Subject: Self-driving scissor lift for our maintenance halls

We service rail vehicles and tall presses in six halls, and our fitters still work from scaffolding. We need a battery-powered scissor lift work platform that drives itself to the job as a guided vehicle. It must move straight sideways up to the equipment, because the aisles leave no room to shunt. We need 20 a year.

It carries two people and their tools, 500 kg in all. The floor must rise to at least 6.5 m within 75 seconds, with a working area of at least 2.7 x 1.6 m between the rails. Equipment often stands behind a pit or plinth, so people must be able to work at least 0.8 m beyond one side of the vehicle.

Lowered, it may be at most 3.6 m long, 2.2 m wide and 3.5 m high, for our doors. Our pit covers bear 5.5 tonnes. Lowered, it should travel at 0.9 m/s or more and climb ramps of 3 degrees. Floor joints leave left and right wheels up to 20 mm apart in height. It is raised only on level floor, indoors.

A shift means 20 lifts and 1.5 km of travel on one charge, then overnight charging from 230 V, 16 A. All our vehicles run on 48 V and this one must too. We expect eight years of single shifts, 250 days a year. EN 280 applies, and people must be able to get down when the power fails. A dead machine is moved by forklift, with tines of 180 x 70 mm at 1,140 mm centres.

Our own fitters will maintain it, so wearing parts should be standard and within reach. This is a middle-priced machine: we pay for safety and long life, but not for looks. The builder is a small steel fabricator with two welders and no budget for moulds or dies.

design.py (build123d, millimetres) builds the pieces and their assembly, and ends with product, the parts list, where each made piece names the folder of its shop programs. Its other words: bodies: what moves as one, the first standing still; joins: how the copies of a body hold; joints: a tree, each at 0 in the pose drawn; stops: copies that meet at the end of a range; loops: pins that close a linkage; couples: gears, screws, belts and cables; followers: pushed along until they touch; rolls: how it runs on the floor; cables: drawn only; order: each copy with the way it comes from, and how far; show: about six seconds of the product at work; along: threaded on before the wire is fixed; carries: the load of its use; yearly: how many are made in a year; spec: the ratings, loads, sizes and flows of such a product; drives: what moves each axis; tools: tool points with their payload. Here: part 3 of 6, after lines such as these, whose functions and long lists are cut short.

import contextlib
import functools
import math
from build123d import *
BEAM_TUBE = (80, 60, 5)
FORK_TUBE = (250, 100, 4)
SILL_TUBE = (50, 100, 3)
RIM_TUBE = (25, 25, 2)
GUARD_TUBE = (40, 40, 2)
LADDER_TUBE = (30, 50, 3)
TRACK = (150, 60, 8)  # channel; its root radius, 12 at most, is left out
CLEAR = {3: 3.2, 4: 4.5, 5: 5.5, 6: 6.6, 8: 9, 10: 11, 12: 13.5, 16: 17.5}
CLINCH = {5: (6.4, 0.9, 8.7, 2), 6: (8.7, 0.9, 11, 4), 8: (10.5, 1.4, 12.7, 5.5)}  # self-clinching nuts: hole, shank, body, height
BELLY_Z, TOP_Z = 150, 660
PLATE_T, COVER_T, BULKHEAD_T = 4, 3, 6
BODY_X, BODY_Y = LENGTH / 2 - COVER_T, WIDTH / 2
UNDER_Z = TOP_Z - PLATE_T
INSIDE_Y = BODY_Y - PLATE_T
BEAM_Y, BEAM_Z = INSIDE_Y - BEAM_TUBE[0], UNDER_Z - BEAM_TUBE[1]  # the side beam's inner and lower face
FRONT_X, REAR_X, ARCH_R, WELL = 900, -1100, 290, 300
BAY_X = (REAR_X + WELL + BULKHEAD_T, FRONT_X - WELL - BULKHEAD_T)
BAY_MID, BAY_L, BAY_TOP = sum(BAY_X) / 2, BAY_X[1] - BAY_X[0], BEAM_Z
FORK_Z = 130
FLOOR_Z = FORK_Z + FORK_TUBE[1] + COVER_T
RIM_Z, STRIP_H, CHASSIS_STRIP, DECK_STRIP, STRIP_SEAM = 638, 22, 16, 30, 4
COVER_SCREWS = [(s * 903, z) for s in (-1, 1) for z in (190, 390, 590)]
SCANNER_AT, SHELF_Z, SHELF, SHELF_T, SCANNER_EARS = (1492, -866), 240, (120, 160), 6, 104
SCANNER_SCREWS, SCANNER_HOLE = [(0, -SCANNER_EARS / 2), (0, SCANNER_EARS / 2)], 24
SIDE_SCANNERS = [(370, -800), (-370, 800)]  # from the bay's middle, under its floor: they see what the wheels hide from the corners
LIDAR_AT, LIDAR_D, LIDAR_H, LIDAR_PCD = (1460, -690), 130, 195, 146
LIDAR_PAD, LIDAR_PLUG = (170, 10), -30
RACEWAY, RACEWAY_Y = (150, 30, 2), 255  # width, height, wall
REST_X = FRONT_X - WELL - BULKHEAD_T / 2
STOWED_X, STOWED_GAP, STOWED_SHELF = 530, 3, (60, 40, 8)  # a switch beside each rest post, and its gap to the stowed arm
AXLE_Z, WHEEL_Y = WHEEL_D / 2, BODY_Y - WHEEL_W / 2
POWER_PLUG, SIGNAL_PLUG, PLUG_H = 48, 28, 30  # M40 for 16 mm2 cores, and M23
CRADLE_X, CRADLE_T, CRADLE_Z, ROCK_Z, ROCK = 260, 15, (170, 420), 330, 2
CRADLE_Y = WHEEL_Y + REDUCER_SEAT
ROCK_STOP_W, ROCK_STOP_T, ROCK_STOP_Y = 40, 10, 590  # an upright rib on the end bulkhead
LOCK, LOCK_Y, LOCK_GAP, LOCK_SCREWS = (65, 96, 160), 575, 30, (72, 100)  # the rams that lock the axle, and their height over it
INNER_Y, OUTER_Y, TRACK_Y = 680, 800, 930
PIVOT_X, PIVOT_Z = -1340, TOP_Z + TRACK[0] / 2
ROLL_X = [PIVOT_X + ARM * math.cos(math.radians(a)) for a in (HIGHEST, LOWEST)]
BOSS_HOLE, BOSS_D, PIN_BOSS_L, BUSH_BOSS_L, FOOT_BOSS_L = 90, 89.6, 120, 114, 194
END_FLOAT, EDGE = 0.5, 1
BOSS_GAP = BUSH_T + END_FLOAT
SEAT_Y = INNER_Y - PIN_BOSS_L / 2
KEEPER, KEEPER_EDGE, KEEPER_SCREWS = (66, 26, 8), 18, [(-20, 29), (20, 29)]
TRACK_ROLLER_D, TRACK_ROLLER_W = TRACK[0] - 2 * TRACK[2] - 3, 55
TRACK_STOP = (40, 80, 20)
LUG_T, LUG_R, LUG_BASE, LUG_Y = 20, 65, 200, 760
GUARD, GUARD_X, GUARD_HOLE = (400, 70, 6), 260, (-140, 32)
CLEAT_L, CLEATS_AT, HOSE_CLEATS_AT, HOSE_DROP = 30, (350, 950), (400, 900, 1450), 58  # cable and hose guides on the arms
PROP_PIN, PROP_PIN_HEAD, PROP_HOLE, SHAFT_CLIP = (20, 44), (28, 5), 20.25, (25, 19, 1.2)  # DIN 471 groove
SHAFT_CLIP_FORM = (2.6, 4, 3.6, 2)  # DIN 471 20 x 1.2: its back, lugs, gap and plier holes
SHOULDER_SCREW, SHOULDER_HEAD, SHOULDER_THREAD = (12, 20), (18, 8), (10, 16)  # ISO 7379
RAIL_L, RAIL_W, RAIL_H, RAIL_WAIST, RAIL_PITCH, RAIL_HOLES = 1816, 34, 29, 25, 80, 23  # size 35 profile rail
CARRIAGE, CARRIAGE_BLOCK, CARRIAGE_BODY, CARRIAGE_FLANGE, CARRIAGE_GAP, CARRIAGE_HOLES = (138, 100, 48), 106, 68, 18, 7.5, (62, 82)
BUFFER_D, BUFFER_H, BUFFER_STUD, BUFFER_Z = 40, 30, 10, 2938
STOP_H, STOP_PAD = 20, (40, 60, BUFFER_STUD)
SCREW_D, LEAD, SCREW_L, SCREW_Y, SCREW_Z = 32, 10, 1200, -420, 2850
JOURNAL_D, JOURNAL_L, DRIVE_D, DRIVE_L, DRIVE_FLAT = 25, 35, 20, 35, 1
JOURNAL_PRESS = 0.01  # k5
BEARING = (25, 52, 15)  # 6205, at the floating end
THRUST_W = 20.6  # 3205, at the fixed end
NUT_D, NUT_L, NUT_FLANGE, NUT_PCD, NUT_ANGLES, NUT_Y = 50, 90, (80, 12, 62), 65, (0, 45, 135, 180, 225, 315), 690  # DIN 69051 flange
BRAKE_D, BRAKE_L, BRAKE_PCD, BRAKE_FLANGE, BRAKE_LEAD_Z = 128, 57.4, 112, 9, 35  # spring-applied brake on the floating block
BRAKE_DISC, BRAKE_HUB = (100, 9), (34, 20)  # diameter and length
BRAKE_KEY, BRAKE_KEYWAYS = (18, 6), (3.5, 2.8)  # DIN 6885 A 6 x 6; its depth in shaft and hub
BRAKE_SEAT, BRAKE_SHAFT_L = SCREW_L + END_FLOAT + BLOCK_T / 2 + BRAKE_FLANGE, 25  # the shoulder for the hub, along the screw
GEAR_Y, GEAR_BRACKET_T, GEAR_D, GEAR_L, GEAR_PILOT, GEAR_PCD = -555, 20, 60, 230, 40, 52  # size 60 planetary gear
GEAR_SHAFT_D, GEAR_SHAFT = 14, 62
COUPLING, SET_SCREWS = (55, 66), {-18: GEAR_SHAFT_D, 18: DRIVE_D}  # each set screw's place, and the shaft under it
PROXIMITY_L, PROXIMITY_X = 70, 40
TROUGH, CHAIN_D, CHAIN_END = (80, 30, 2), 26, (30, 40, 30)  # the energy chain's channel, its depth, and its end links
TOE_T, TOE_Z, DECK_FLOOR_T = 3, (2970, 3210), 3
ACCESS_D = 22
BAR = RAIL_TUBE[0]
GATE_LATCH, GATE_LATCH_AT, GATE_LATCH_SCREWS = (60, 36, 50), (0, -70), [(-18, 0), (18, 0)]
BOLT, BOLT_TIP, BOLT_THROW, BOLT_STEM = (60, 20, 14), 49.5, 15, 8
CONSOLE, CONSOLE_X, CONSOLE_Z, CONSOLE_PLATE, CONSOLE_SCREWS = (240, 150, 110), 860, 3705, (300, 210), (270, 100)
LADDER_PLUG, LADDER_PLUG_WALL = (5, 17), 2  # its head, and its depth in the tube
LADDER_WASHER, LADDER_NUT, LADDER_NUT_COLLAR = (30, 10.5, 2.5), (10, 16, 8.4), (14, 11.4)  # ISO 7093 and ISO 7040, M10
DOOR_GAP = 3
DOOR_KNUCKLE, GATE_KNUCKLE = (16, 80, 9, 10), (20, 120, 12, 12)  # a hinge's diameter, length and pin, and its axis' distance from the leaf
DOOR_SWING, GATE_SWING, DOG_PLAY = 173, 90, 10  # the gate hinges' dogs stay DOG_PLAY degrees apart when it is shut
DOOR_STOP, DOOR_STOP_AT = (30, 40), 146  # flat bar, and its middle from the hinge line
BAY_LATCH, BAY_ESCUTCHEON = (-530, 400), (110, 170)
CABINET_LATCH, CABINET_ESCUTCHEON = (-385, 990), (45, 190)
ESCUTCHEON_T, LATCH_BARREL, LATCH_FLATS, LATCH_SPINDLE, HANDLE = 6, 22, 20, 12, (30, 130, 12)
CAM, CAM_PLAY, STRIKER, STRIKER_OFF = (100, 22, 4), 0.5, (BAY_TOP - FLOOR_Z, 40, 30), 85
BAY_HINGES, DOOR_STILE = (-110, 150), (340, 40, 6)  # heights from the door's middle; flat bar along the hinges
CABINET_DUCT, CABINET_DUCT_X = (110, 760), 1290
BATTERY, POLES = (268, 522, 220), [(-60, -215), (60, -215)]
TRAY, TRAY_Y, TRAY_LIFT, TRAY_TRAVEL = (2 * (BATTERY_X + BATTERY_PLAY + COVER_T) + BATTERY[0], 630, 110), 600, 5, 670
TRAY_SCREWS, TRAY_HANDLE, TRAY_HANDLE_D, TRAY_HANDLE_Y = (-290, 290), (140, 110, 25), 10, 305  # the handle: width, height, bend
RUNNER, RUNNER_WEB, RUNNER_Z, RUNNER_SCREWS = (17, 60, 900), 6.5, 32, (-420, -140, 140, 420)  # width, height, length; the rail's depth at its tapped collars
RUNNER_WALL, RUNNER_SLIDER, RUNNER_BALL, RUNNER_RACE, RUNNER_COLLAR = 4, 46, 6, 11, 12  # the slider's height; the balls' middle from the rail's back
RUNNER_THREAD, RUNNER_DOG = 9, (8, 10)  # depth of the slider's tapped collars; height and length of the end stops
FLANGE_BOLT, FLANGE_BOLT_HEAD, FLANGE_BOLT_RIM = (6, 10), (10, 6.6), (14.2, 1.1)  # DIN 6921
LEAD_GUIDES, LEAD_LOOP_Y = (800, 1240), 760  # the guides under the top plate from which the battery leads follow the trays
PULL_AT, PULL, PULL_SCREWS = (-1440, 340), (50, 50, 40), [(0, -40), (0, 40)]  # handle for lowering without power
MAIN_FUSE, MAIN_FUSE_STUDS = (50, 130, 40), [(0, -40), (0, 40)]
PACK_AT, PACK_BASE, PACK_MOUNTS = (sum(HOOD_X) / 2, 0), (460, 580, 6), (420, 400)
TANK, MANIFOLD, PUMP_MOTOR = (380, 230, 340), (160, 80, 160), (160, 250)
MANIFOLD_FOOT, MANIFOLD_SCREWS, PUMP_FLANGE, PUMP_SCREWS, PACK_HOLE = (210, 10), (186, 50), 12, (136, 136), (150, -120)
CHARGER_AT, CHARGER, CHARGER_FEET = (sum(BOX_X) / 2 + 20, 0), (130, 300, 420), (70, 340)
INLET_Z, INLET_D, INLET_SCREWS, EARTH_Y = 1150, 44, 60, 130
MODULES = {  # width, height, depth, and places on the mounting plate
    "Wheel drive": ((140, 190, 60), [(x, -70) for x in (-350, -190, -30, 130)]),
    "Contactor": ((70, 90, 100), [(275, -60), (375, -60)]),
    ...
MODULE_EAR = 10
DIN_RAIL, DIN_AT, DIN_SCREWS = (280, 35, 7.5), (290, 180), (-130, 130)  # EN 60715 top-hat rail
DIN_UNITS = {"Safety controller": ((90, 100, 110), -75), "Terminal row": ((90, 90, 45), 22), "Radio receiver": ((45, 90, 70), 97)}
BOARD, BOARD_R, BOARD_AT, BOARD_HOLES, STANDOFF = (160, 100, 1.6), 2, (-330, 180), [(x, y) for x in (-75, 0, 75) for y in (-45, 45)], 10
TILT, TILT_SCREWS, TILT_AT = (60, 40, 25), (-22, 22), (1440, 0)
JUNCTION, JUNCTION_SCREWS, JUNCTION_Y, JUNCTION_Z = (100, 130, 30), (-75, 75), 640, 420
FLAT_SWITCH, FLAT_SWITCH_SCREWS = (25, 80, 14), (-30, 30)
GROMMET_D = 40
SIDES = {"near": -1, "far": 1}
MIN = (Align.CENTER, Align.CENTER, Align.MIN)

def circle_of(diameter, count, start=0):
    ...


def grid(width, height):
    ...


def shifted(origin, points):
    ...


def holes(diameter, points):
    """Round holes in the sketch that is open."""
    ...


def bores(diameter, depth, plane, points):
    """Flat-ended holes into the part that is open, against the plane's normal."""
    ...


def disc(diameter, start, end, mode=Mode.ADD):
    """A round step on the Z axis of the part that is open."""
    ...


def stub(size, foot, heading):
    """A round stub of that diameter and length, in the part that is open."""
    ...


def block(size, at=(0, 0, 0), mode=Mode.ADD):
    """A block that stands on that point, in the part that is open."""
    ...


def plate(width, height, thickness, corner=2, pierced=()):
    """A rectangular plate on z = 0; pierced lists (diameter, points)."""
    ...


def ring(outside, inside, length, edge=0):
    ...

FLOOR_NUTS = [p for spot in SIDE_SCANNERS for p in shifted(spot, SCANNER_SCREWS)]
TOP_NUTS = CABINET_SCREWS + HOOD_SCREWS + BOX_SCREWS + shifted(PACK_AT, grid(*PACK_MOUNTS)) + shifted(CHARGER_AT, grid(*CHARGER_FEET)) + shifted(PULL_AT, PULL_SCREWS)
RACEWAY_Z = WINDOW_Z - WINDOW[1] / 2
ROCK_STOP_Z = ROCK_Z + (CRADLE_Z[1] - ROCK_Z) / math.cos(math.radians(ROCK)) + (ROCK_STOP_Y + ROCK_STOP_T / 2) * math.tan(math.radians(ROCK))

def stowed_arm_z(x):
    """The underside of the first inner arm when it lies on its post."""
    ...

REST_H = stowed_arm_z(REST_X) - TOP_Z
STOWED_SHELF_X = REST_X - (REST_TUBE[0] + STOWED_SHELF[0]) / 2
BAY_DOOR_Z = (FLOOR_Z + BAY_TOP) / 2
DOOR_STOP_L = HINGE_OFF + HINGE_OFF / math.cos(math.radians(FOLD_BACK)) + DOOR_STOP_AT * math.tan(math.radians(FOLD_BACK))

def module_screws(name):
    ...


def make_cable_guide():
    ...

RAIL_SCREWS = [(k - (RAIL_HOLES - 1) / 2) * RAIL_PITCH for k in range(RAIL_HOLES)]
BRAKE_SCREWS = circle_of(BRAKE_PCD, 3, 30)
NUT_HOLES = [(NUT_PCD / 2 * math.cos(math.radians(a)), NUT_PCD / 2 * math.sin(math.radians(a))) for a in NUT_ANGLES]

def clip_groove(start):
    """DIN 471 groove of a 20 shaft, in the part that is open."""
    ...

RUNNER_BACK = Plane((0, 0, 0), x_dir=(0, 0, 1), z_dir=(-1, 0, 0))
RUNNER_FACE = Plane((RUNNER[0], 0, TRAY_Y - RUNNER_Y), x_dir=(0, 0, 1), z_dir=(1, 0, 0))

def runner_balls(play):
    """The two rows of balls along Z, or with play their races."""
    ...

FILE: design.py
def runner_dog(start, end, along):
    """An end stop between two depths, so far from the runner's inner end, in the part that is open."""
    block((end - start, *RUNNER_DOG), ((start + end) / 2, RUNNER_COLLAR, along - RUNNER[2] / 2))

def make_runner_rail():
    width, height, length = RUNNER
    with BuildPart() as rail:
        with BuildSketch():
            Rectangle(width - 1, height, align=(Align.MIN, Align.CENTER))
            with Locations((RUNNER_WALL, 0)):
                Rectangle(width, height - 2 * RUNNER_WALL, align=(Align.MIN, Align.CENTER), mode=Mode.SUBTRACT)
        extrude(amount=length / 2, both=True)
        fillet(rail.edges().filter_by(Axis.Z).group_by(Axis.X)[0], RUNNER_WALL)
        add(runner_balls(0.1), mode=Mode.SUBTRACT)
        for along in (0, 2 * RUNNER_DOG[1] + TRAY_TRAVEL):
            runner_dog(0, RUNNER_WEB, along)
        for z in RUNNER_SCREWS:
            stub((RUNNER_COLLAR, RUNNER_WEB), (0, 0, z), (1, 0, 0))
        bores(6, RUNNER_WEB, RUNNER_BACK, [(z, 0) for z in RUNNER_SCREWS])
    return rail.part


def make_runner_slider():
    width, _, length = RUNNER
    with BuildPart() as slider:
        with BuildSketch():
            with Locations((width, 0)):
                Rectangle(width - RUNNER_WEB, RUNNER_SLIDER, align=(Align.MAX, Align.CENTER))
            with Locations((width - RUNNER_WALL, 0)):
                Rectangle(width, RUNNER_SLIDER - 2 * RUNNER_WALL, align=(Align.MAX, Align.CENTER), mode=Mode.SUBTRACT)
        extrude(amount=length / 2, both=True)
        add(runner_balls(0))
        runner_dog(RUNNER_WALL + END_FLOAT, width, RUNNER_DOG[1])
        for z in TRAY_SCREWS:
            stub((RUNNER_COLLAR, RUNNER_THREAD), RUNNER_FACE.origin + (0, 0, z), (-1, 0, 0))
        bores(6, RUNNER_THREAD, RUNNER_FACE, [(z, 0) for z in TRAY_SCREWS])
    return slider.part


BOLT_Z = BAR + 1  # just behind the shut gate's leg


def make_gate_latch():
    length, width, height = BOLT
    with BuildPart() as case:
        add(plate(*GATE_LATCH, 4))
        block((length, width + 0.2, height + 0.2), (BOLT_TIP - length / 2 - BOLT_THROW, 0, BOLT_Z - 0.1), Mode.SUBTRACT)
        block((BOLT_STEM + BOLT_THROW, BOLT_STEM + 0.4, GATE_LATCH[2]), (-BOLT_THROW / 2, 0, BOLT_Z), Mode.SUBTRACT)
        bores(6, 14, Plane.XY.offset(14), GATE_LATCH_SCREWS)
    return case.part


def make_gate_bolt():
    length, _, height = BOLT
    with BuildPart() as bolt:
        block(BOLT, (BOLT_TIP - length / 2, 0, BOLT_Z))
        chamfer(bolt.edges().group_by(Axis.X)[-1].sort_by(Axis.Z)[-1], height - 1)  # the closing gate pushes it back
        block((BOLT_STEM, BOLT_STEM, GATE_LATCH[2] + 1 - BOLT_Z), (0, 0, BOLT_Z))
        disc(20, GATE_LATCH[2] + 1, GATE_LATCH[2] + 21)  # knob
        fillet(bolt.edges().sort_by(Axis.Z)[-1], 4)
    return bolt.part


def make_ladder_latch():
    return make_gate_latch()


def make_ladder_bolt():
    return make_gate_bolt()


def make_chain_bracket():
    with BuildPart() as end:
        add(plate(TILT[0], CHAIN_END[1], 6, 4, [(CLEAR[5], [(x, 0) for x in TILT_SCREWS])]))
        block(CHAIN_END)
    return end.part


def rail_section(length, play):
    w, n, h = RAIL_W / 2 + play, RAIL_WAIST / 2 + play, RAIL_H
    with BuildPart() as bar:
        with BuildSketch(Plane.YZ):
            Polygon((0, -play), (w, -play), (w, h * 0.45), (n, h * 0.58), (n, h * 0.68), (w, h * 0.8), (w, h * 0.95 + play), (w - h * 0.05, h + play), (0, h + play), align=None)
            mirror(about=Plane.YZ)
        extrude(amount=length / 2, both=True)
    return bar.part


RAIL_SINK = 12


def make_profile_rail():
    with BuildPart() as rail:
        add(rail_section(RAIL_L, 0))
        with Locations(*[(x, 0, RAIL_H) for x in RAIL_SCREWS]):
            CounterBoreHole(CLEAR[8] / 2, 7, RAIL_SINK)
    return rail.part


def make_carriage():
    length, width, height = CARRIAGE
    with BuildPart() as carriage:
        block((CARRIAGE_BLOCK, CARRIAGE_BODY, height - CARRIAGE_GAP), (0, 0, CARRIAGE_GAP))
        block((CARRIAGE_BLOCK, width, CARRIAGE_FLANGE), (0, 0, height - CARRIAGE_FLANGE))
        block((length, CARRIAGE_BODY - 2, height - CARRIAGE_GAP - 2), (0, 0, CARRIAGE_GAP))  # end caps and seals
        add(rail_section(length, 0.05), mode=Mode.SUBTRACT)
        bores(10, CARRIAGE_FLANGE, Plane.XY.offset(height), grid(*CARRIAGE_HOLES))
    return carriage.part


def drive_flat(diameter, start, end):
    block((diameter, DRIVE_FLAT, end - start), (0, (diameter - DRIVE_FLAT) / 2, start), Mode.SUBTRACT)


KEYWAY = Plane((0, DRIVE_D / 2 - BRAKE_KEYWAYS[0], BRAKE_SEAT + BRAKE_HUB[1] / 2), x_dir=(0, 0, 1), z_dir=(0, 1, 0))


def make_brake_key():
    with BuildPart() as key:
        with BuildSketch():
            SlotOverall(*BRAKE_KEY)
        extrude(amount=BRAKE_KEY[1])
    return key.part


def make_ball_screw():
    with BuildPart() as screw:
        disc(SCREW_D, 0, SCREW_L)
        disc(JOURNAL_D, -JOURNAL_L, BRAKE_SEAT)
        disc(JOURNAL_D + JOURNAL_PRESS, -THRUST_W, SCREW_L + BEARING[2])
        disc(DRIVE_D, -JOURNAL_L - DRIVE_L, BRAKE_SEAT + BRAKE_SHAFT_L)
        ends = screw.edges().filter_by(GeomType.CIRCLE).sort_by(Axis.Z)
        chamfer([ends[0], ends[-1]], 0.5)
        drive_flat(DRIVE_D, -JOURNAL_L - DRIVE_L, -JOURNAL_L - 4)
        with Locations((0, 0, SCREW_L + BEARING[2])):
            add(ring(JOURNAL_D + 1, 23.9, 1.3), mode=Mode.SUBTRACT)  # DIN 471 groove
        clip_groove(BRAKE_SEAT + BRAKE_HUB[1])
        with Locations(KEYWAY):
            add(make_brake_key(), mode=Mode.SUBTRACT)
    return screw.part


BRAKE_LEAD = Rot(0, 0, -30) * Pos(BRAKE_D / 2, 0, BRAKE_LEAD_Z) * Rot(0, 90, 0)


def make_slide_brake_case():
    with BuildPart() as case:
        disc(BRAKE_D, 0, BRAKE_L)
        chamfer(case.edges().sort_by(Axis.Z)[-1], EDGE)
        with Locations(BRAKE_LEAD):
            Cylinder(5, 10)
        disc(BRAKE_HUB[0] + 1, 0, BRAKE_L, Mode.SUBTRACT)
        disc(BRAKE_DISC[0] + 2, BRAKE_FLANGE - 0.1, BRAKE_FLANGE + BRAKE_DISC[1] + 0.1, Mode.SUBTRACT)
        bores(CLEAR[6], BRAKE_L, Plane.XY.offset(BRAKE_L), BRAKE_SCREWS)
    return case.part


def make_slide_brake_rotor():
    with BuildPart() as rotor:
        for diameter, length in (BRAKE_DISC, BRAKE_HUB):
            disc(diameter, BRAKE_FLANGE, BRAKE_FLANGE + length)
        Hole(DRIVE_D / 2 + 0.01)
        Box(BRAKE_KEY[1] + 0.02, DRIVE_D / 2 + BRAKE_KEYWAYS[1], BRAKE_L, align=(Align.CENTER, Align.MIN, Align.MIN), mode=Mode.SUBTRACT)
    return rotor.part


def make_ball_nut():
    diameter, thickness, flats = NUT_FLANGE
    with BuildPart() as nut:
        with BuildSketch():
            Circle(diameter / 2)
            Rectangle(diameter, flats, mode=Mode.INTERSECT)
            holes(CLEAR[8], NUT_HOLES)
        extrude(amount=thickness)
        disc(NUT_D - 0.03, thickness - NUT_L, 0)
        chamfer(nut.edges().sort_by(Axis.Z)[0], 0.8)
        Hole(SCREW_D / 2 + 0.1)
    return nut.part


def make_bearing_inner_ring():
    return ring(33.6, BEARING[0], BEARING[2])


def make_bearing_outer_ring():
    return ring(BEARING[1], 33.7, BEARING[2], 0.3)


def make_thrust_inner_ring():
    return ring(34, BEARING[0], THRUST_W)


def make_thrust_outer_ring():
    return ring(BEARING[1], 34.1, THRUST_W, 0.3)


def make_lock_nut():
    with BuildPart() as nut:
        disc(32, 0, 1)
        disc(38, 1, 12)
        with PolarLocations(19, 4):
            Box(4, 5, 30, mode=Mode.SUBTRACT)
        Hole(JOURNAL_D / 2)
    return nut.part


def circlip(outside, groove, thickness):
    with BuildPart() as clip:
        add(ring(outside, groove, thickness))
        block((3, outside, thickness), (0, outside / 2, 0), Mode.SUBTRACT)
    return clip.part


def make_circlip():
    return circlip(31, 23.9, 1.2)


def make_shaft_circlip():
    """Drawn sprung into its groove; it thins toward its two lugs."""
    (_, groove, thickness), (back, lug, gap, hole) = SHAFT_CLIP, SHAFT_CLIP_FORM
    floor, across = groove / 2, (gap + lug) / 2
    with BuildPart() as clip:
        with BuildSketch() as outline:
            with Locations((0, 0.2 * back)):
                Circle(floor + 0.8 * back)
            with Locations((-across, -0.6 * floor), (across, -0.6 * floor)):
                Rectangle(lug, floor + lug, align=(Align.CENTER, Align.MAX))
            Circle(floor + lug, mode=Mode.INTERSECT)
            Circle(floor, mode=Mode.SUBTRACT)
            Rectangle(gap, groove, align=(Align.CENTER, Align.MAX), mode=Mode.SUBTRACT)
            fillet(outline.vertices(), 0.15 * back)
            holes(hole, [(s * across, -math.sqrt((floor + lug - hole) ** 2 - across**2)) for s in (-1, 1)])  # for the pliers
        extrude(amount=thickness)
    return clip.part


def make_coupling():
    diameter, length = COUPLING
    with BuildPart() as coupling:
        disc(diameter, -length / 2, length / 2)
        chamfer(coupling.edges().filter_by(GeomType.CIRCLE), 1)
        with Locations((0, 0, -7)):
            add(ring(diameter, diameter - 3, 14), mode=Mode.SUBTRACT)  # the spider and the friction linings
        for z, bore in SET_SCREWS.items():
            disc(bore + 0.02, 0, math.copysign(length / 2, z), Mode.SUBTRACT)
        bores(6, diameter / 2, Plane.ZX.offset(diameter / 2), [(z, 0) for z in SET_SCREWS])
    return coupling.part


def gear_shaft(play):
    with BuildPart() as shaft:
        disc(GEAR_SHAFT_D + 2 * play, -30, GEAR_SHAFT)
        disc(36 + 2 * play, -60 - play, -25 + play)  # planet carrier
    return shaft.part


def make_slide_motor_case():
    with BuildPart() as case:
        disc(GEAR_D, -100, 0)
        disc(GEAR_PILOT - 0.05, 0, 3)
        with BuildSketch(Plane.XY.offset(-100)):
            RectangleRounded(GEAR_D, GEAR_D, 10)
        extrude(amount=100 - GEAR_L)
        block((40, 26, 90), (0, GEAR_D / 2 + 13, -GEAR_L))  # its own drive
        with Locations(Location((GEAR_D / 2, 0, 50 - GEAR_L), (0, 90, 0))):
            Cylinder(11, 25, align=MIN)
        add(gear_shaft(0.1), mode=Mode.SUBTRACT)
        bores(5, 14, Plane.XY, circle_of(GEAR_PCD, 4, 45))
    return case.part


def make_slide_motor_shaft():
    with BuildPart() as shaft:
        add(gear_shaft(0))
        drive_flat(GEAR_SHAFT_D, GEAR_SHAFT - 30, GEAR_SHAFT)
    return shaft.part


def make_rubber_stop():
    with BuildPart() as stop:
        disc(BUFFER_D, 0, STOP_H)
        fillet(stop.edges().sort_by(Axis.Z)[-1], 3)
        disc(8, -BUFFER_STUD, 0)
    return stop.part


def make_rubber_mount():
    with BuildPart() as mount:
        disc(BUFFER_D, 0, BUFFER_H)
        disc(8, -BUFFER_STUD, 0)
        disc(8, BUFFER_H - 12, BUFFER_H, Mode.SUBTRACT)
    return mount.part


def sector(radius, start, end, low, high, mode=Mode.ADD):
    """A sector about Z in the part that is open, between two angles and two heights."""
    with BuildSketch(Plane.XY.offset(low)) as wedge:
        with BuildLine():
            arc = CenterArc((0, 0), radius, start, end - start)
            Polyline(arc @ 1, (0, 0), arc @ 0)
        make_face()
    extrude(wedge.sketch, amount=high - low, dir=(0, 0, 1), mode=mode)


def hinge_fixed(knuckle, swing):
    """The lower half with the pin; it is welded on at its +Y side, and the door opens clockwise."""
    diameter, length, pin_d, off = knuckle
    with BuildPart() as half:
        disc(diameter, -length / 2, -3)
        if swing:
            sector(diameter / 2, 0, (360 - swing) / 2, -3, 2.8)  # stop dog
            disc(pin_d + 0.2, -3, 3, Mode.SUBTRACT)
        else:
            disc(diameter - 1, -3, 3)  # thrust washer
        disc(pin_d, -3, length / 2)
        disc(pin_d + 4, length / 2, length / 2 + 2)
        block((off - 2, off - 3, length / 2 - 5), (-off / 2 - 1, off / 2 + 1.5, -length / 2))
    return half.part


def hinge_moving(knuckle, swing):
    """A gate's leaf stands square to its post, and a door's in line with it."""
    diameter, length, pin_d, off = knuckle
    with BuildPart() as half:
        disc(diameter, 3, length / 2 - 0.2)
        if swing:
            sector(diameter / 2, 180 + swing / 2, 360 - DOG_PLAY, -3, 3)  # stop dog
        with Locations(Rot(0, 0, -90 if swing else 0)):
            block((off - 2, off - 3, length / 2 - 6), (off / 2 + 1, off / 2 + 1.5, 5))
        Hole(pin_d / 2 + 0.05)
    return half.part


def make_door_hinge_pin():
    return hinge_fixed(DOOR_KNUCKLE, None)


def make_door_hinge_eye():
    return hinge_moving(DOOR_KNUCKLE, None)


def make_gate_hinge_pin():
    return hinge_fixed(GATE_KNUCKLE, GATE_SWING)


def make_gate_hinge_eye():
    return hinge_moving(GATE_KNUCKLE, GATE_SWING)


CAM_Z = -COVER_T - STRIKER[2] - CAM_PLAY


def escutcheon(size):
    with BuildPart() as body:
        with BuildSketch():
            RectangleRounded(*size, min(size) / 2 - 2 if min(size) < 60 else 25)
        extrude(amount=ESCUTCHEON_T)
        fillet(body.edges().group_by(Axis.Z)[-1], 3)
        disc(LATCH_BARREL, CAM_Z + 4, 0)
        sector(LATCH_BARREL / 2, 0, 135, CAM_Z + 0.2, CAM_Z + 4)  # quarter-turn stop
        with GridLocations(0, LATCH_FLATS + 4, 1, 2):
            block((LATCH_BARREL, 4, -CAM_Z), (0, 0, CAM_Z), Mode.SUBTRACT)
        Hole(LATCH_SPINDLE / 2 + 0.05)
    return body.part


def make_bay_latch_body():
    return escutcheon(BAY_ESCUTCHEON)


def make_cabinet_latch_body():
    return escutcheon(CABINET_ESCUTCHEON)


def latch_handle():
    with BuildPart() as handle:
        with BuildSketch(Plane.XY.offset(ESCUTCHEON_T + 0.2)):
            SlotOverall(HANDLE[1], HANDLE[0], rotation=90)
        extrude(amount=HANDLE[2])
        fillet(handle.edges().group_by(Axis.Z)[-1], 4)
        disc(LATCH_SPINDLE, CAM_Z, ESCUTCHEON_T + 1)
        block((8, 8, CAM[2]), (0, 0, CAM_Z - CAM[2]))
    return handle.part


def make_bay_latch_handle():
    return latch_handle()


def make_cabinet_latch_handle():
    return latch_handle()


def make_latch_cam():
    with BuildPart() as cam:
        with BuildSketch(Plane.XY.offset(CAM_Z)):
            with Locations((CAM[1] / 2 - CAM[0] / 2, 0)):
                SlotOverall(CAM[0], CAM[1])
            Rectangle(8, 8, mode=Mode.SUBTRACT)
        extrude(amount=-CAM[2])
        sector(LATCH_BARREL / 2, 225, 360, CAM_Z, CAM_Z + 3.8)
        disc(LATCH_SPINDLE + 0.1, CAM_Z, CAM_Z + 4, Mode.SUBTRACT)
    return cam.part


def hexagon_nut(size, flats, height):
    with BuildPart() as nut:
        with BuildSketch():
            RegularPolygon(flats / 2, 6, major_radius=False)
            Circle(size / 2, mode=Mode.SUBTRACT)
        extrude(amount=height)
    return nut.part


def make_latch_nut():
    return hexagon_nut(LATCH_BARREL, 26, -4)


def make_alarm_nut():
    return make_latch_nut()


def make_sensor_nut():
    return hexagon_nut(18, 24, 4)


def make_earth_nut():
    return hexagon_nut(6, 10, 5.2)


def make_clamp_nut():
    with BuildPart() as nut:
        add(make_earth_nut())
        add(ring(9, 6, 7))  # collar of the nylon insert
    return nut.part


def make_ladder_washer():
    return ring(*LADDER_WASHER)


def make_ladder_nut():
    with BuildPart() as nut:
        add(hexagon_nut(*LADDER_NUT))
        add(ring(LADDER_NUT_COLLAR[0], LADDER_NUT[0], LADDER_NUT_COLLAR[1]))  # collar of the nylon insert
    return nut.part


def make_flange_bolt():
    (size, length), (flats, height) = FLANGE_BOLT, FLANGE_BOLT_HEAD
    with BuildPart() as bolt:
        with BuildSketch():
            RegularPolygon(flats / 2, 6, major_radius=False)
        extrude(amount=height)
        disc(FLANGE_BOLT_RIM[0], 0, FLANGE_BOLT_RIM[1])
        disc(size, -length, 0)
        chamfer(bolt.edges().sort_by(Axis.Z)[0], 0.6)
    return bolt.part


def clinch_nut(size):
    hole, shank, body, height = CLINCH[size]
    with BuildPart() as nut:
        disc(body, 0, height)
        disc(hole, -shank, 0)
        Hole(size / 2)
    return nut.part


def make_inlet_clinch_nut():
    return clinch_nut(5)


def make_small_clinch_nut():
    return clinch_nut(6)


def make_large_clinch_nut():
    return clinch_nut(8)


def make_earth_stud():
    with BuildPart() as stud:
        disc(6, 0, 16)
        chamfer(stud.edges().sort_by(Axis.Z)[-1], 0.6)
    return stud.part


LUG_RING, LUG_BARREL, LUG_L, SPRING_WASHER = (12, 6.4, 0.8), 4, 21.5, (11.8, 6.1, 1.6)  # DIN 46237; DIN 127


def make_earth_lug():
    with BuildPart() as lug:
        block((LUG_L / 2, 3.4, LUG_RING[2]), (LUG_L / 4, 0, 0))
        disc(LUG_RING[0], 0, LUG_RING[2])
        Hole(LUG_RING[1] / 2)
        with Locations(Location((LUG_L, 0, LUG_BARREL / 2 + 0.2), (0, -90, 0))):
            Cylinder(LUG_BARREL / 2, LUG_L / 2 + 1, align=MIN)
    return lug.part


def make_spring_washer():
    return ring(*SPRING_WASHER)


def operator():
    """Collar and threaded barrel of a 22 mm panel device, in the part that is open."""
    disc(29.5, 0, 11)
    disc(22, -13, 0)


def make_stop_button():
    with BuildPart() as button:
        disc(40, 20, 39)
        fillet(button.edges().sort_by(Axis.Z)[-1], 9)
        disc(18, 11, 20)
        operator()
    return button.part


def make_reset_button():
    with BuildPart() as button:
        operator()
        disc(23, 11, 14)
    return button.part


def make_selector():
    with BuildPart() as knob:
        operator()
        block((6, 26, 14), (0, 0, 11))
    return knob.part


def make_lift_switch():
    return make_selector()


def make_alarm():
    with BuildPart() as alarm:
        operator()
        fillet(alarm.edges().sort_by(Axis.Z)[-1], 4)
        disc(20, -43, -13)
    return alarm.part


def make_contact_block():
    with BuildPart() as contacts:
        disc(29, -12, 0)
        block((20, 38, 31), (0, 0, -43))
        disc(22, -11, 0, Mode.SUBTRACT)
    return contacts.part


def make_ultrasonic_sensor():
    with BuildPart() as sensor:
        disc(30, 0, 6)
        chamfer(sensor.edges().sort_by(Axis.Z)[-1], 2)
        disc(18, -30, 0)
        disc(12, -42, -30)  # M12 plug
    return sensor.part


def make_proximity_switch():
    with BuildPart() as switch:
        disc(18, -PROXIMITY_L, 0)
        disc(12, -PROXIMITY_L - 12, -PROXIMITY_L)  # M12 plug
    return switch.part


def make_stowed_switch():
    return make_proximity_switch()


def make_gate_switch():
    return plate(*FLAT_SWITCH, 3, [(CLEAR[4], [(0, y) for y in FLAT_SWITCH_SCREWS])])


def make_tilt_sensor():
    with BuildPart() as sensor:
        add(plate(*TILT[:2], 6, 4, [(CLEAR[5], [(x, 0) for x in TILT_SCREWS])]))
        block((28, TILT[1], TILT[2]))
        with Locations(Location((0, TILT[1] / 2, 14), (-90, 0, 0))):
            Cylinder(6, 14, align=MIN)
    return sensor.part


def make_safety_scanner():
    with BuildPart() as scanner:
        add(plate(30, SCANNER_EARS + 20, 6, 6, [(CLEAR[6], SCANNER_SCREWS)]))
        add(plate(80, 80, 90, 15))
        with Locations((0, 0, 90)):
            Cone(34, 40, 45, align=MIN)  # optics, looking out under the skirt
        disc(14, -16, 0)  # plug
    return scanner.part


def make_lidar():
    with BuildPart() as lidar:
        disc(LIDAR_D, 0, LIDAR_H)
        fillet(lidar.edges().sort_by(Axis.Z)[-1], 18)
        with Locations((0, 0, LIDAR_H - 60)):
            add(ring(LIDAR_D, LIDAR_D - 4, 30), mode=Mode.SUBTRACT)  # window
        disc(LIDAR_PCD + 16, 0, 6)
        with Locations((LIDAR_PLUG, 0)):
            disc(16, -16, 0)  # plug
        bores(CLEAR[6], 6, Plane.XY.offset(6), circle_of(LIDAR_PCD, 3, 90))
    return lidar.part


POLE_H = 16


def make_battery():
    with BuildPart() as battery:
        add(plate(*BATTERY, 8))
        chamfer(battery.edges().group_by(Axis.Z)[0] + battery.edges().group_by(Axis.Z)[-1], 3)
        with Locations(*POLES):
            disc(20, BATTERY[2], BATTERY[2] + POLE_H)
    return battery.part


PACK_AXIS = 130
TANK_Y = PACK_BASE[1] / 2 - 10 - TANK[1] / 2
MANIFOLD_Y = TANK_Y - (TANK[1] + MANIFOLD[1]) / 2
PUMP_MOTOR_Y = MANIFOLD_Y - MANIFOLD[1] / 2
MANIFOLD_HOLES = shifted((0, MANIFOLD_Y), grid(*MANIFOLD_SCREWS))
PUMP_FACE = Plane((0, PUMP_MOTOR_Y, PACK_AXIS), x_dir=(1, 0, 0), z_dir=(0, -1, 0))
SOLENOIDS_X, UNIONS_Y, UNION_Z, PUMP_STUDS_X = (-45, 10), (-20, 20), PACK_AXIS - 30, (-22, 22)


def make_oil_tank():
    with BuildPart() as tank:
        add(plate(*PACK_BASE, 10, [(CLEAR[8], grid(*PACK_MOUNTS))]))
        bores(70, PACK_BASE[2], Plane.XY.offset(PACK_BASE[2]), [PACK_HOLE])
        bores(8, PACK_BASE[2], Plane.XY.offset(PACK_BASE[2]), MANIFOLD_HOLES)
        with Locations((0, TANK_Y, PACK_BASE[2])):
            add(plate(*TANK, 20))
            disc(60, TANK[2], TANK[2] + 40)  # filler and breather
            with Locations((120, 0, 0)):
                disc(80, TANK[2], TANK[2] + 25)  # return filter
    return tank.part


def make_valve_manifold():
    width, depth, height = MANIFOLD
    with BuildPart() as manifold:
        block((width, depth, PACK_AXIS + height / 2 - PACK_BASE[2]), (0, MANIFOLD_Y, PACK_BASE[2]))
        block((MANIFOLD_FOOT[0], depth, MANIFOLD_FOOT[1]), (0, MANIFOLD_Y, PACK_BASE[2]))
        bores(CLEAR[8], MANIFOLD_FOOT[1], Plane.XY.offset(PACK_BASE[2] + MANIFOLD_FOOT[1]), MANIFOLD_HOLES)
        bores(8, 16, PUMP_FACE, grid(*PUMP_SCREWS))
        with Locations(*[(x, MANIFOLD_Y) for x in SOLENOIDS_X]):
            disc(38, PACK_AXIS + height / 2, PACK_AXIS + height / 2 + 60)  # lift and lowering solenoids
        with Locations(*[Location((-width / 2, MANIFOLD_Y + y, UNION_Z), (0, -90, 0)) for y in UNIONS_Y]):
            Cylinder(11, 25, align=MIN)  # G 3/8 hose unions
        with Locations(*[Location((width / 2, MANIFOLD_Y, z), (0, 90, 0)) for z in (PACK_AXIS, PACK_AXIS + 45)]):
            Cylinder(13, 45, align=MIN)  # relief valve and lowering flow regulator
    return manifold.part


def make_pump_motor():
    diameter, length = PUMP_MOTOR
    with BuildPart() as motor:
        with BuildSketch(PUMP_FACE):
            Circle(diameter / 2 - 2)
        extrude(amount=length)
        fillet(motor.edges().sort_by(Axis.Y)[0], 12)
        with BuildSketch(PUMP_FACE):
            RectangleRounded(diameter, diameter, 12)
            holes(CLEAR[8], grid(*PUMP_SCREWS))
        extrude(amount=PUMP_FLANGE)
        with Locations(*[(x, PUMP_MOTOR_Y - length + 50) for x in PUMP_STUDS_X]):
            disc(14, PACK_AXIS, PACK_AXIS + diameter / 2 + 20)  # terminal studs
    return motor.part


CHARGER_GLANDS = (-80, 45, 75, -30)  # mains, minus, plus, drive-away interlock


def make_charger():
    depth, width, height = CHARGER
    with BuildPart() as charger:
        add(plate(depth - 30, CHARGER_FEET[1] + 30, 5, 5, [(CLEAR[8], grid(*CHARGER_FEET))]))
        block((depth - 30, width, height))
        with GridLocations(0, 28, 1, 11):
            block((20, 4, height - 40), (5 - depth / 2, 0, 20))  # fins
        with Locations(*[(0, y) for y in CHARGER_GLANDS]):
            disc(22, height, height + 20)
    return charger.part


def make_mains_inlet():
    with BuildPart() as inlet:
        add(plate(INLET_SCREWS + 16, 60, 4, 8, [(CLEAR[5], [(-INLET_SCREWS / 2, 0), (INLET_SCREWS / 2, 0)])]))
        disc(48, 4, 40)
        disc(INLET_D - 1, -25, 0)
        disc(43.5, 8, 40, Mode.SUBTRACT)
        with PolarLocations(12.5, 3):
            disc(5, 8, 36)
    return inlet.part


def module(name):
    """A unit's case on its base, with an ear for a screw at each end."""
    width, height, depth = MODULES[name][0]
    with BuildPart() as unit:
        add(plate(min(width, 40), height + 4 * MODULE_EAR, 3, 3, [(CLEAR[5], module_screws(name))]))
        add(plate(width, height, depth, 4))
    return unit.part


def terminals(name, diameter, points):
    with Locations(*points):
        disc(diameter, MODULES[name][0][2], MODULES[name][0][2] + 12)


DRIVE_STUDS, DRIVE_SOCKET = [(-50, -75), (-20, -75)], (35, -68)  # minus and plus; motor and brake
DRIVE_PLUGS = [(x, 70) for x in (-51, -17, 17, 51)]  # CAN with safe torque off, in; encoder in; encoder out; CAN out
TWO_STUDS = [(0, -25), (0, 25)]
BUS_STUDS = [(x, 0) for x in range(-112, 113, 32)]
COMPUTER_PLUGS = [(x, -40) for x in (-60, -20, 20, 60)]
CONVERTER_STUDS = [(-25, -55), (25, -55), (-25, 55), (25, 55)]
PRECHARGE_STUDS = [(-22, 0), (0, 0), (22, 0)]  # out, in, and the plug of its coil
SLIDE_STUDS = [(-12, 14), (12, 14), (0, -14)]  # the two ends of its pair of poles, and the plug of coil and mirror contact
CONTROL_POLE, AUXILIARY = shifted((32, 0), TWO_STUDS), shifted((-32, 0), TWO_STUDS)  # the isolator's second pole and its auxiliary contact
STANDBY_ENABLE = (0, 0)


def make_wheel_drive():
    with BuildPart() as drive:
        add(module("Wheel drive"))
        with GridLocations(14, 0, 9, 1):
            block((7, 80, 15), (0, 0, MODULES["Wheel drive"][0][2] - 15), Mode.SUBTRACT)  # fins
        terminals("Wheel drive", 12, DRIVE_STUDS)
        terminals("Wheel drive", POWER_PLUG, [DRIVE_SOCKET])
        terminals("Wheel drive", 18, DRIVE_PLUGS)
    return drive.part


def studded(name, points):
    with BuildPart() as unit:
        add(module(name))
        terminals(name, 14, points)
    return unit.part


def make_contactor():
    return studded("Contactor", TWO_STUDS)


def make_slide_contactor():
    return studded("Slide contactor", SLIDE_STUDS)


def make_charger_fuse():
    return studded("Charger fuse", TWO_STUDS)


def make_pump_fuse():
    return studded("Pump fuse", TWO_STUDS)


def make_control_fuse():
    return studded("Control fuse", TWO_STUDS)


def make_precharge_unit():
    return studded("Precharge unit", PRECHARGE_STUDS)


def make_main_fuse():
    width, length, depth = MAIN_FUSE
    with BuildPart() as holder:
        add(plate(40, length + 4 * MODULE_EAR, 3, 3, [(CLEAR[5], [(0, y) for y in JUNCTION_SCREWS])]))
        add(plate(width, length, depth, 4))
        with Locations(*MAIN_FUSE_STUDS):
            disc(20, depth, depth + 12)
    return holder.part


def make_lowering_handle():
    with BuildPart() as handle:
        add(plate(30, PULL[1] + 50, 3, 5, [(CLEAR[8], PULL_SCREWS)]))
        add(plate(*PULL, 6))
        disc(10, PULL[2], PULL[2] + 30)
        with Locations(Location((0, 0, PULL[2] + 36), (0, 90, 0))):
            Cylinder(9, 70)
    return handle.part


def make_isolator():
    with BuildPart() as isolator:
        add(studded("Isolator", TWO_STUDS + CONTROL_POLE + AUXILIARY))
        block((56, 14, 30), (0, 0, MODULES["Isolator"][0][2]))
    return isolator.part


def make_bus_bar():
    return studded("Bus bar", BUS_STUDS)


def make_fuse_bar():
    return studded("Fuse bar", BUS_STUDS)


def make_standby_supply():
    return studded("Standby supply", [*CONVERTER_STUDS, STANDBY_ENABLE])


def make_navigation_computer():
    return studded("Navigation computer", COMPUTER_PLUGS)


def make_converter():
    return studded("Converter", CONVERTER_STUDS)


def make_din_rail():
    length, width, height = DIN_RAIL
    with BuildPart() as rail:
        block((length, 27, height))
        block((length, width, 1), (0, 0, height - 1))
        block((length, 25, height), (0, 0, 1), Mode.SUBTRACT)
        bores(CLEAR[5], 1, Plane.XY.offset(1), [(x, 0) for x in DIN_SCREWS])
    return rail.part


def din_unit(name):
    """Two sprung legs snap under the rail's flanges."""
    width, height, depth = DIN_UNITS[name][0]
    edge, seat = DIN_RAIL[1] / 2, DIN_RAIL[2]
    with BuildPart() as unit:
        block((width, height, depth * 0.7 - seat), (0, 0, seat))
        block((width, height * 0.5, depth - seat), (0, 0, seat))
        with Locations((0, -edge - 1, 0), (0, edge + 1, 0)):
            block((width, 5, 12), (0, 0, seat), Mode.SUBTRACT)
        with BuildSketch(Plane.YZ):
            Polygon((edge, seat + 12), (edge, seat - 1), (edge - 0.6, seat - 1), (edge + 0.4, seat - 4), (edge + 1.2, seat - 4), (edge + 1.2, seat + 12), align=None)
            mirror(about=Plane.YZ)
        extrude(amount=width / 2, both=True)
    return unit.part


def make_safety_controller():
    return din_unit("Safety controller")


def make_terminal_row():
    return din_unit("Terminal row")


def make_radio_receiver():
    return din_unit("Radio receiver")


JUNCTION_PORTS = [(x, y) for y in (-45, -15, 15, 45) for x in (-30, 0, 30)]


def make_junction_box():
    width, length, depth = JUNCTION
    with BuildPart() as box:
        add(plate(24, length + 40, 3, 3, [(CLEAR[5], [(0, y) for y in JUNCTION_SCREWS])]))
        add(plate(width, length, depth, 6))
        with Locations(*JUNCTION_PORTS):
            disc(16, depth, depth + 12)
        with Locations(Location((-width / 2, 0, depth / 2), (0, -90, 0))):
            Cylinder(12, 20, align=MIN)  # gland of the trunk cable
    return box.part


def grommet(wall):
    with BuildPart() as rubber:
        disc(GROMMET_D + 8, 0, 2)
        disc(GROMMET_D, -wall, 0)
        disc(GROMMET_D + 3, -wall - 2, -wall)
        Hole(GROMMET_D / 2 - 4)
    return rubber.part


def make_plate_grommet():
    return grommet(PLATE_T)


def make_sheet_grommet():
    return grommet(COVER_T)


def make_bulkhead_grommet():
    return grommet(BULKHEAD_T)


def make_floor_plug():
    with BuildPart() as plug:
        disc(ACCESS_D + 5, 0, 2)
        disc(ACCESS_D, -DECK_FLOOR_T, 0)
        disc(ACCESS_D + 1.4, -DECK_FLOOR_T - 4, -DECK_FLOOR_T)
        chamfer(plug.edges().sort_by(Axis.Z)[0], 2)
    return plug.part


def make_ladder_plug():
    (width, height, wall), (head, depth) = LADDER_TUBE, LADDER_PLUG
    with BuildPart() as plug:
        add(plate(width, height, head, 2 * wall))
        fillet(plug.edges().group_by(Axis.Z)[-1], 2)
        with BuildSketch():
            RectangleRounded(width - 2 * wall, height - 2 * wall, wall)
            Rectangle(width - 2 * (wall + LADDER_PLUG_WALL), height - 2 * (wall + LADDER_PLUG_WALL), mode=Mode.SUBTRACT)
        extrude(amount=-depth)
    return plug.part


def make_duct_trim():
    """Lines the opening that the cabinet's base and the top plate share."""
    depth = COVER_T + PLATE_T
    with BuildPart() as trim:
        for grown, low, high, mode in ((5, 0, 2, Mode.ADD), (0, -depth, 0, Mode.ADD), (1.5, -depth - 2, -depth, Mode.ADD), (-3, -depth - 2, 2, Mode.SUBTRACT)):
            with BuildSketch(Plane.XY.offset(low)) as level:
                RectangleRounded(CABINET_DUCT[0] + 2 * grown, CABINET_DUCT[1] + 2 * grown, 20 + grown)
            extrude(level.sketch, amount=high - low, mode=mode)
    return trim.part


def make_guide_liner():
    """A square rubber sleeve with a lip at each end."""
    width, _, wall = GUARD_TUBE
    with BuildPart() as liner:
        with BuildSketch(Plane.YZ):
            RectangleRounded(width - wall, width - wall, wall)
            RectangleRounded(width - 4 * wall, width - 4 * wall, wall, mode=Mode.SUBTRACT)
        extrude(amount=CLEAT_L / 2 + wall, both=True)
        add(make_cable_guide(), mode=Mode.SUBTRACT)
    return liner.part


def make_standoff():
    with BuildPart() as standoff:
        with BuildSketch():
            RegularPolygon(2.75, 6, major_radius=False)
        extrude(amount=STANDOFF)
        disc(3, -6, 0)
        disc(3, STANDOFF - 7, STANDOFF, Mode.SUBTRACT)
    return standoff.part


CONSOLE_PLUGS = (0, 50, -50)  # deck cable, gate switch, safety edges

def make_console():
    width, height, depth = CONSOLE
    with BuildPart() as console:
        add(plate(CONSOLE_SCREWS[0] + 20, CONSOLE_SCREWS[1] + 20, 3, 5, [(CLEAR[6], grid(*CONSOLE_SCREWS))]))
        add(plate(width, height, depth, 10))
        with Locations(Location((-60, height / 2, depth * 0.6), (-90, 0, 0))):
            Cone(22, 8, 30, align=MIN)  # joystick
            Cylinder(13, 100, align=MIN)
        with Locations(*[Location((x, height / 2, depth * 0.6), (-90, 0, 0)) for x in (-5, 30)]):
            Cylinder(12, 12, align=MIN)
        with Locations(*[Location((x, -height / 2, depth / 2), (90, 0, 0)) for x in CONSOLE_PLUGS]):
            Cylinder(12, 25, align=MIN)
    return console.part


def make_console_stop():
    with BuildPart() as button:
        disc(40, 20, 39)
        fillet(button.edges().sort_by(Axis.Z)[-1], 9)
        disc(26, 0, 20)
    return button.part


HEADS = {"ISO4762": {4: (7, 4), 5: (8.5, 5), 6: (10, 6), 8: (13, 8), 10: (16, 10), 12: (18, 12), 16: (24, 16)}, "ISO7380": {6: (10.5, 3.3), 8: (14, 4.4)}, "ISO7045": {3: (5.6, 2.4)}}


@functools.cache
def make_screw(standard, size, length):
    diameter, height = HEADS[standard][size]
    with BuildPart() as screw:
        disc(diameter, 0, height)
        if standard == "ISO4762":
            chamfer(screw.edges().sort_by(Axis.Z)[-1], height / 10)
        else:
            fillet(screw.edges().sort_by(Axis.Z)[-1], height * 0.75)
        disc(size, -length, 0)
        chamfer(screw.edges().sort_by(Axis.Z)[0], min(0.6, size * 0.12))
        with BuildSketch(Plane.XY.offset(height)):
            RegularPolygon(size * (0.4 if standard == "ISO4762" else 0.3), 6, major_radius=False)
        extrude(amount=-height * 0.55, mode=Mode.SUBTRACT)
    return screw.part


def make_shoulder_screw():
    (diameter, length), (head, height), (size, reach) = SHOULDER_SCREW, SHOULDER_HEAD, SHOULDER_THREAD
    with BuildPart() as screw:
        disc(head, length, length + height)
        disc(diameter, 0, length)
        disc(size, -reach, 0)
        ends = screw.edges().filter_by(GeomType.CIRCLE).sort_by(Axis.Z)
        chamfer([ends[0], ends[-1]], 0.8)
        with BuildSketch(Plane.XY.offset(length + height)):
            RegularPolygon(3, 6, major_radius=False)
        extrude(amount=-5, mode=Mode.SUBTRACT)
    return screw.part


SET_SCREW_L = 16


def make_set_screw():
    with BuildPart() as screw:
        disc(6, -SET_SCREW_L, 0)
        chamfer(screw.edges().filter_by(GeomType.CIRCLE), 0.6)
        with BuildSketch():
            RegularPolygon(1.5, 6, major_radius=False)
        extrude(amount=-3.5, mode=Mode.SUBTRACT)
    return screw.part


# ======== Putting it together: each call places a copy and notes its body, its joins and its step of assembly
# Welds are MAG fillets. Each weldment is bored, faced, tapped and painted before anything is fitted to it. Screws are set with medium thread-locker.

UP, DOWN, AHEAD, BACK, FAR, NEAR = (Vector(v) for v in ((0, 0, 1), (0, 0, -1), (1, 0, 0), (-1, 0, 0), (0, 1, 0), (0, -1, 0)))
PLACES, BODIES, JOINS, ORDER = {}, {"chassis": []}, [], []
JOINTS, STOPS, LOOPS, COUPLES, FOLLOWERS, DRIVES, TYRES, CABLES = [], [], [], [], [], [], [], []
open_steps = [ORDER]


def at(origin, z=UP, x=AHEAD):
    return Plane(origin, x_dir=x, z_dir=z).location


def point(place, x=0, y=0, z=0):
    return (place * Pos(x, y, z)).position


def way(place, x=0, y=0, z=1):
    return point(place, x, y, z) - place.position


def listed(vector):
    return [round(v, 6) + 0 for v in Vector(vector)]


def copy(piece, body, place, **joins):
    """joins: weld=[copies], press=[copies] and so on."""
    PLACES.setdefault(piece, []).append(place)
    name = f"{piece}-{len(PLACES[piece])}"
    BODIES.setdefault(body, []).append(name)
    JOINS.extend([name, other, kind] for kind, others in joins.items() for other in others)
    return name


def put(names, *path, **more):
    """path: the straight moves from the copies' place outward."""
    moves = {"path": [listed(move) for move in path]} if len(path) > 1 else {"from": listed(path[0].normalized()), "travel": round(path[0].length, 1)} if path else {}
    open_steps[-1].append({"put": names, **moves, **more})
    return names


def fit(piece, body, place, *path, **joins):
    return put([copy(piece, body, place, **joins)], *path)[0]


@contextlib.contextmanager
def aside(name, *path, **more):
    """What is fitted meanwhile is built as a group, which then goes in along the path."""
    open_steps.append([])
    yield
    steps = open_steps.pop()
    open_steps[-1].append({"group": name, "steps": steps})
    put([f"@{name}"], *path, **more)


def screw_length(kind):
    return int(kind.rpartition("x")[2])


def screws(kind, body, face, points, clear=5, **more):
    """Screws whose heads bear on the XY plane of face."""
    return put([copy(kind, body, face * Pos(*p)) for p in points], way(face) * (screw_length(kind) + clear), **more)


def joint(name, kind, on, moves, where, axis, span=None, **more):
    JOINTS.append({"name": name, "type": kind, "on": on, "moves": moves, "at": listed(where), "axis": listed(axis), **({"range": [round(v, 3) for v in span]} if span else {}), **more})


def stop(name, value, *between):
    STOPS.append({"joint": name, "at": round(value, 3), "between": list(between)})


def sliding_unit(name, on, where, axis, span, pair, **more):
    """The joint of a bought unit that has its own end stops and holds itself; it moves the body of the same name."""
    joint(name, "slide", on, name, where, axis, span, holds_by=pair, **more)
    for end in span:
        stop(name, end, *pair)


FLIP = Rot(0, 180, 0)


def hinges(kind, frame, door, places, posts, leaves, *path):
    """Weld-on hinges; the axis is each place's Z."""
    # A door is hung before painting, and stands open while what lies behind it is fitted; in the order it comes last, shut
    for place, post, leaf in zip(places, posts, leaves):
        pair = put([copy(f"{kind} hinge pin", frame, place, weld=[post]), copy(f"{kind} hinge eye", door, place, weld=[leaf])], *path)
    return pair


def latch(kind, door, face):
    """A quarter-turn latch; face is the door's outside, with the cam pointing along its -X."""
    name, out = f"{door} latch", way(face)
    body, handle = put([copy(f"{kind} latch body", door, face), copy(f"{kind} latch handle", name, face)], out * 60)
    fit("Latch nut", door, face * Pos(0, 0, -COVER_T), out * -50)
    cam = fit("Latch cam", name, face, out * -30, press=[handle])  # on a square, under the latch's own screw
    joint(name, "hinge", door, name, face.position, -out, (0, 90), holds_by=[body, handle])
    stop(name, 0, body, cam)
    stop(name, 90, body, cam)


def hooked_in(face, latch_x):
    """A door's way in: its cam is hooked behind the striker, and the hinge side swings home."""
    pivot, swing = point(face, latch_x - STRIKER_OFF - STRIKER[1] / 2, 0, -COVER_T), 0.5
    return [way(face, 30, 0, 30 * math.radians(swing)), way(face) * 200], {"at": listed(pivot), "axis": listed(way(face, 0, -1, 0)), "angle": swing}


def junction_box(body, face, *path):
    fit("Junction box", body, face, *path)
    screws("Screw M5x8", body, face * Pos(0, 0, 3), [(0, y) for y in JUNCTION_SCREWS])
    return face


def panel_device(piece, body, face, thickness, *path):
    fit(piece, body, face, way(face) * 40)
    fit("Contact block", body, face * Pos(0, 0, -thickness), *(path or [way(face) * -30]))


def sonars(faces, thickness):
    put([copy("Ultrasonic sensor", "chassis", face) for face in faces], way(faces[0]) * 60)
    put([copy("Sensor nut", "chassis", face * Pos(0, 0, -thickness) * FLIP) for face in faces], way(faces[0]) * -50)


def clinch_nuts(piece, body, sheet, face, points):
    put([copy(piece, body, face * Pos(*p), press=[sheet]) for p in points], way(face) * 20)


def bushes(body, boss, place, length):
    for face in (place * Pos(0, 0, length), place * FLIP):
        fit("Pivot bush", body, face, way(face) * 60, press=[boss])


def lock_pin(piece, body, seat, *path):
    """Passes a pin through its bosses and locks it; seat is the pin boss's keeper face."""
    name = fit(piece, body, seat, *path)
    fit("Keeper", body, seat * Pos(0, 0, -KEEPER[2]), way(seat, 0, 1, 0) * 60)
    screws("Screw M8x20", body, seat * Pos(0, 0, -KEEPER[2]) * FLIP, KEEPER_SCREWS, clear=130)
    return name


def cable_guides(body, arm, spots, along, out):
    places = [at(spot, UP if along == FAR else FAR, along) for spot in spots]
    for place in places:
        fit("Cable guide", body, place, out * 50, weld=[arm])
    return places


def guide_liners(body, places):
    put([copy("Guide liner", body, place) for place in places], way(places[0], 1, 0, 0) * 50)


# ---- Chassis weldment, built on its top plate

ROCK_SEATS = [at((REAR_X + s * (WELL - PIN_BOSS_L - 10), 0, ROCK_Z), s * AHEAD, s * NEAR) for s in (-1, 1)]
FOOT_SEATS = {side: at((PIVOT_X, s * SEAT_Y, PIVOT_Z), s * FAR, s * BACK) for side, s in SIDES.items()}
BUSHED = Pos(0, 0, PIN_BOSS_L + BOSS_GAP)  # from a keeper face to the bush boss beside it
BAY_FACES = {side: at((BAY_MID, s * BODY_Y, BAY_DOOR_Z), s * FAR, s * BACK) for side, s in SIDES.items()}
SHELVES = [Rot(0, 0, a) * Pos(*SCANNER_AT, SHELF_Z) for a in (0, 180)]
SIDE_SHELVES = [Pos(BAY_MID + x, y, FLOOR_Z - COVER_T) for x, y in SIDE_SCANNERS]
STOWED_SWITCHES = {side: Pos(STOWED_X, s * INNER_Y, stowed_arm_z(STOWED_X) - STOWED_GAP) for side, s in SIDES.items()}
UNDER_SHELF = Pos(0, 0, -STOWED_GAP - STOWED_SHELF[2])  # from a stowed switch's face

top_plate = fit("Top plate", "chassis", Pos(0, 0, UNDER_Z))
clinch_nuts("Large clinch nut", "chassis", top_plate, Pos(0, 0, UNDER_Z) * FLIP, [(-x, y) for x, y in TOP_NUTS])
side_beams = {s: fit("Side beam", "chassis", Pos(0, s * (BEAM_Y + INSIDE_Y) / 2, (BEAM_Z + UNDER_Z) / 2), DOWN * 100, weld=[top_plate]) for s in (-1, 1)}
end_beams = {s: fit("End beam", "chassis", at((s * (BODY_X - BEAM_TUBE[0] / 2), 0, (BEAM_Z + UNDER_Z) / 2), UP, FAR), DOWN * 100, weld=[top_plate, *side_beams.values()]) for s in (-1, 1)}
bulkheads = {}
for piece, x in (("Front bulkhead", FRONT_X), ("Rear bulkhead", REAR_X)):
    for s in (-1, 1):
        bulkheads[x, s] = fit(piece, "chassis", at((x + s * WELL, 0, 0), s * AHEAD, s * FAR), DOWN * 600, weld=[top_plate, *side_beams.values()])
front_carriers = [fit("Front carrier", "chassis", at((FRONT_X, s * CRADLE_Y, AXLE_Z), -s * FAR, s * AHEAD), DOWN * 400, weld=[bulkheads[FRONT_X, -1], bulkheads[FRONT_X, 1]]) for s in (-1, 1)]
rock_bosses = [fit("Bush boss", "chassis", seat * BUSHED, way(seat) * -130, DOWN * 400, weld=[bulkheads[REAR_X, s]]) for s, seat in zip((-1, 1), ROCK_SEATS)]
rock_stops = {s: fit("Rock stop", "chassis", at((REAR_X - WELL, s * ROCK_STOP_Y + ROCK_STOP_T / 2, ROCK_STOP_Z), NEAR), DOWN * 600, weld=[bulkheads[REAR_X, -1], top_plate]) for s in (-1, 1)}
bay_walls = [bulkheads[REAR_X, 1], bulkheads[FRONT_X, -1]]
for s in (-1, 1):
    fit("Lock post", "chassis", at((BAY_X[0] + GUARD_TUBE[1] / 2, s * LOCK_Y, (FLOOR_Z + UNDER_Z) / 2), AHEAD, UP), DOWN * 600, weld=[bay_walls[0]])
lead_guides = cable_guides("chassis", top_plate, [(BAY_MID + x, y, UNDER_Z - GUARD_TUBE[1] / 2) for x, y in grid(*LEAD_GUIDES)], FAR, DOWN)
with aside("battery floor", DOWN * 200):
    battery_floor = fit("Battery floor", "chassis", Pos(BAY_MID, 0, FLOOR_Z - COVER_T), weld=bay_walls)
    clinch_nuts("Small clinch nut", "chassis", battery_floor, Pos(BAY_MID, 0, FLOOR_Z), FLOOR_NUTS)
forks = [fit("Fork pocket", "chassis", at((BAY_MID + s * (BAY_L - FORK_TUBE[0]) / 2, 0, FORK_Z + FORK_TUBE[1] / 2), UP, FAR), DOWN * 200, weld=[battery_floor, wall]) for s, wall in zip((-1, 1), bay_walls)]
fit("Floor rib", "chassis", Pos(BAY_MID, 0, FLOOR_Z - COVER_T - GUARD_TUBE[1] / 2), DOWN * 200, weld=[battery_floor, *forks])
skirts, base_tracks, foot_bosses, strikers, door_stops = {}, {}, {}, {}, {}
for side, s in SIDES.items():
    out = s * FAR
    fit("Sill", "chassis", Pos(BAY_MID, s * (BODY_Y - SILL_TUBE[0] / 2), FORK_Z + SILL_TUBE[1] / 2), DOWN * 200, weld=[battery_floor, *forks])
    with aside(f"{side} skirt", out * 200):
        skirts[s] = fit(f"{side.title()} skirt", "chassis", at((0, s * BODY_Y, 0), -out), weld=[top_plate, side_beams[s], *bulkheads.values()])
        for e in (-1, 1):
            clinch_nuts("Small clinch nut", "chassis", skirts[s], at((e * (BODY_X - PLATE_T), 0, 0), -e * AHEAD, -e * FAR), [(-e * y, z) for y, z in COVER_SCREWS if y * s > 0])
    strikers[side] = fit("Striker", "chassis", at((BAY_MID - s * (BAY_LATCH[0] - BAY_MID - STRIKER_OFF), s * (BODY_Y - COVER_T - STRIKER[2] / 2), FLOOR_Z + STRIKER[0] / 2), out, UP), out * 100, weld=[battery_floor, side_beams[s]])
    door_stops[side] = fit("Door stop", "chassis", BAY_FACES[side] * at((BAY_L / 2 - DOOR_GAP / 2 + DOOR_STOP_AT, BAY_HINGES[1] + RIM_TUBE[0] / 2, DOOR_STOP_L / 2), FAR, UP), out * 50, weld=[skirts[s]])
    track = base_tracks[side] = fit(f"{side.title()} base track", "chassis", at((0, s * TRACK_Y, PIVOT_Z), -out), UP * 200, weld=[top_plate])
    lug = fit("Foot lug", "chassis", at((PIVOT_X, s * LUG_Y, PIVOT_Z), out, s * BACK), UP * 200, weld=[top_plate])
    foot_bosses[side] = fit("Foot boss", "chassis", FOOT_SEATS[side] * BUSHED, out * 300, weld=[track, lug])
    fit("Track stop", "chassis", at((ROLL_X[0] - TRACK_ROLLER_D / 2 - 10, s * (TRACK_Y - TRACK[2] - TRACK_STOP[0] / 2), PIVOT_Z), BACK, FAR), -out * 100, UP * 200, weld=[track])
    fit("Switch guard", "chassis", at((GUARD_X, s * (TRACK_Y - 10), PIVOT_Z + TRACK[0] / 2), out, s * BACK), UP * 100, weld=[track])
    post = fit("Rest post", "chassis", at((REST_X, s * INNER_Y, TOP_Z + REST_H / 2), FAR, UP), UP * 100, weld=[top_plate])
    fit("Switch shelf", "chassis", STOWED_SWITCHES[side] * UNDER_SHELF * Pos(STOWED_SHELF_X - STOWED_X, 0), BACK * 50, weld=[post])
for shelf, s in zip(SHELVES, (-1, 1)):
    fit("Scanner shelf", "chassis", shelf, s * AHEAD * 8, DOWN * 200, weld=[skirts[s]])
    fit("Cable raceway", "chassis", Pos(0, s * RACEWAY_Y, RACEWAY_Z), AHEAD * 3200, weld=bulkheads.values())
fit("Lidar pad", "chassis", Pos(*LIDAR_AT, TOP_Z), UP * 100, weld=[top_plate])
side_rims = {s: fit("Side rim", "chassis", at((0, s * (BODY_Y + RIM_TUBE[0] / 2), RIM_Z), UP, s * AHEAD), s * FAR * 100, weld=[skirts[s]]) for s in (-1, 1)}
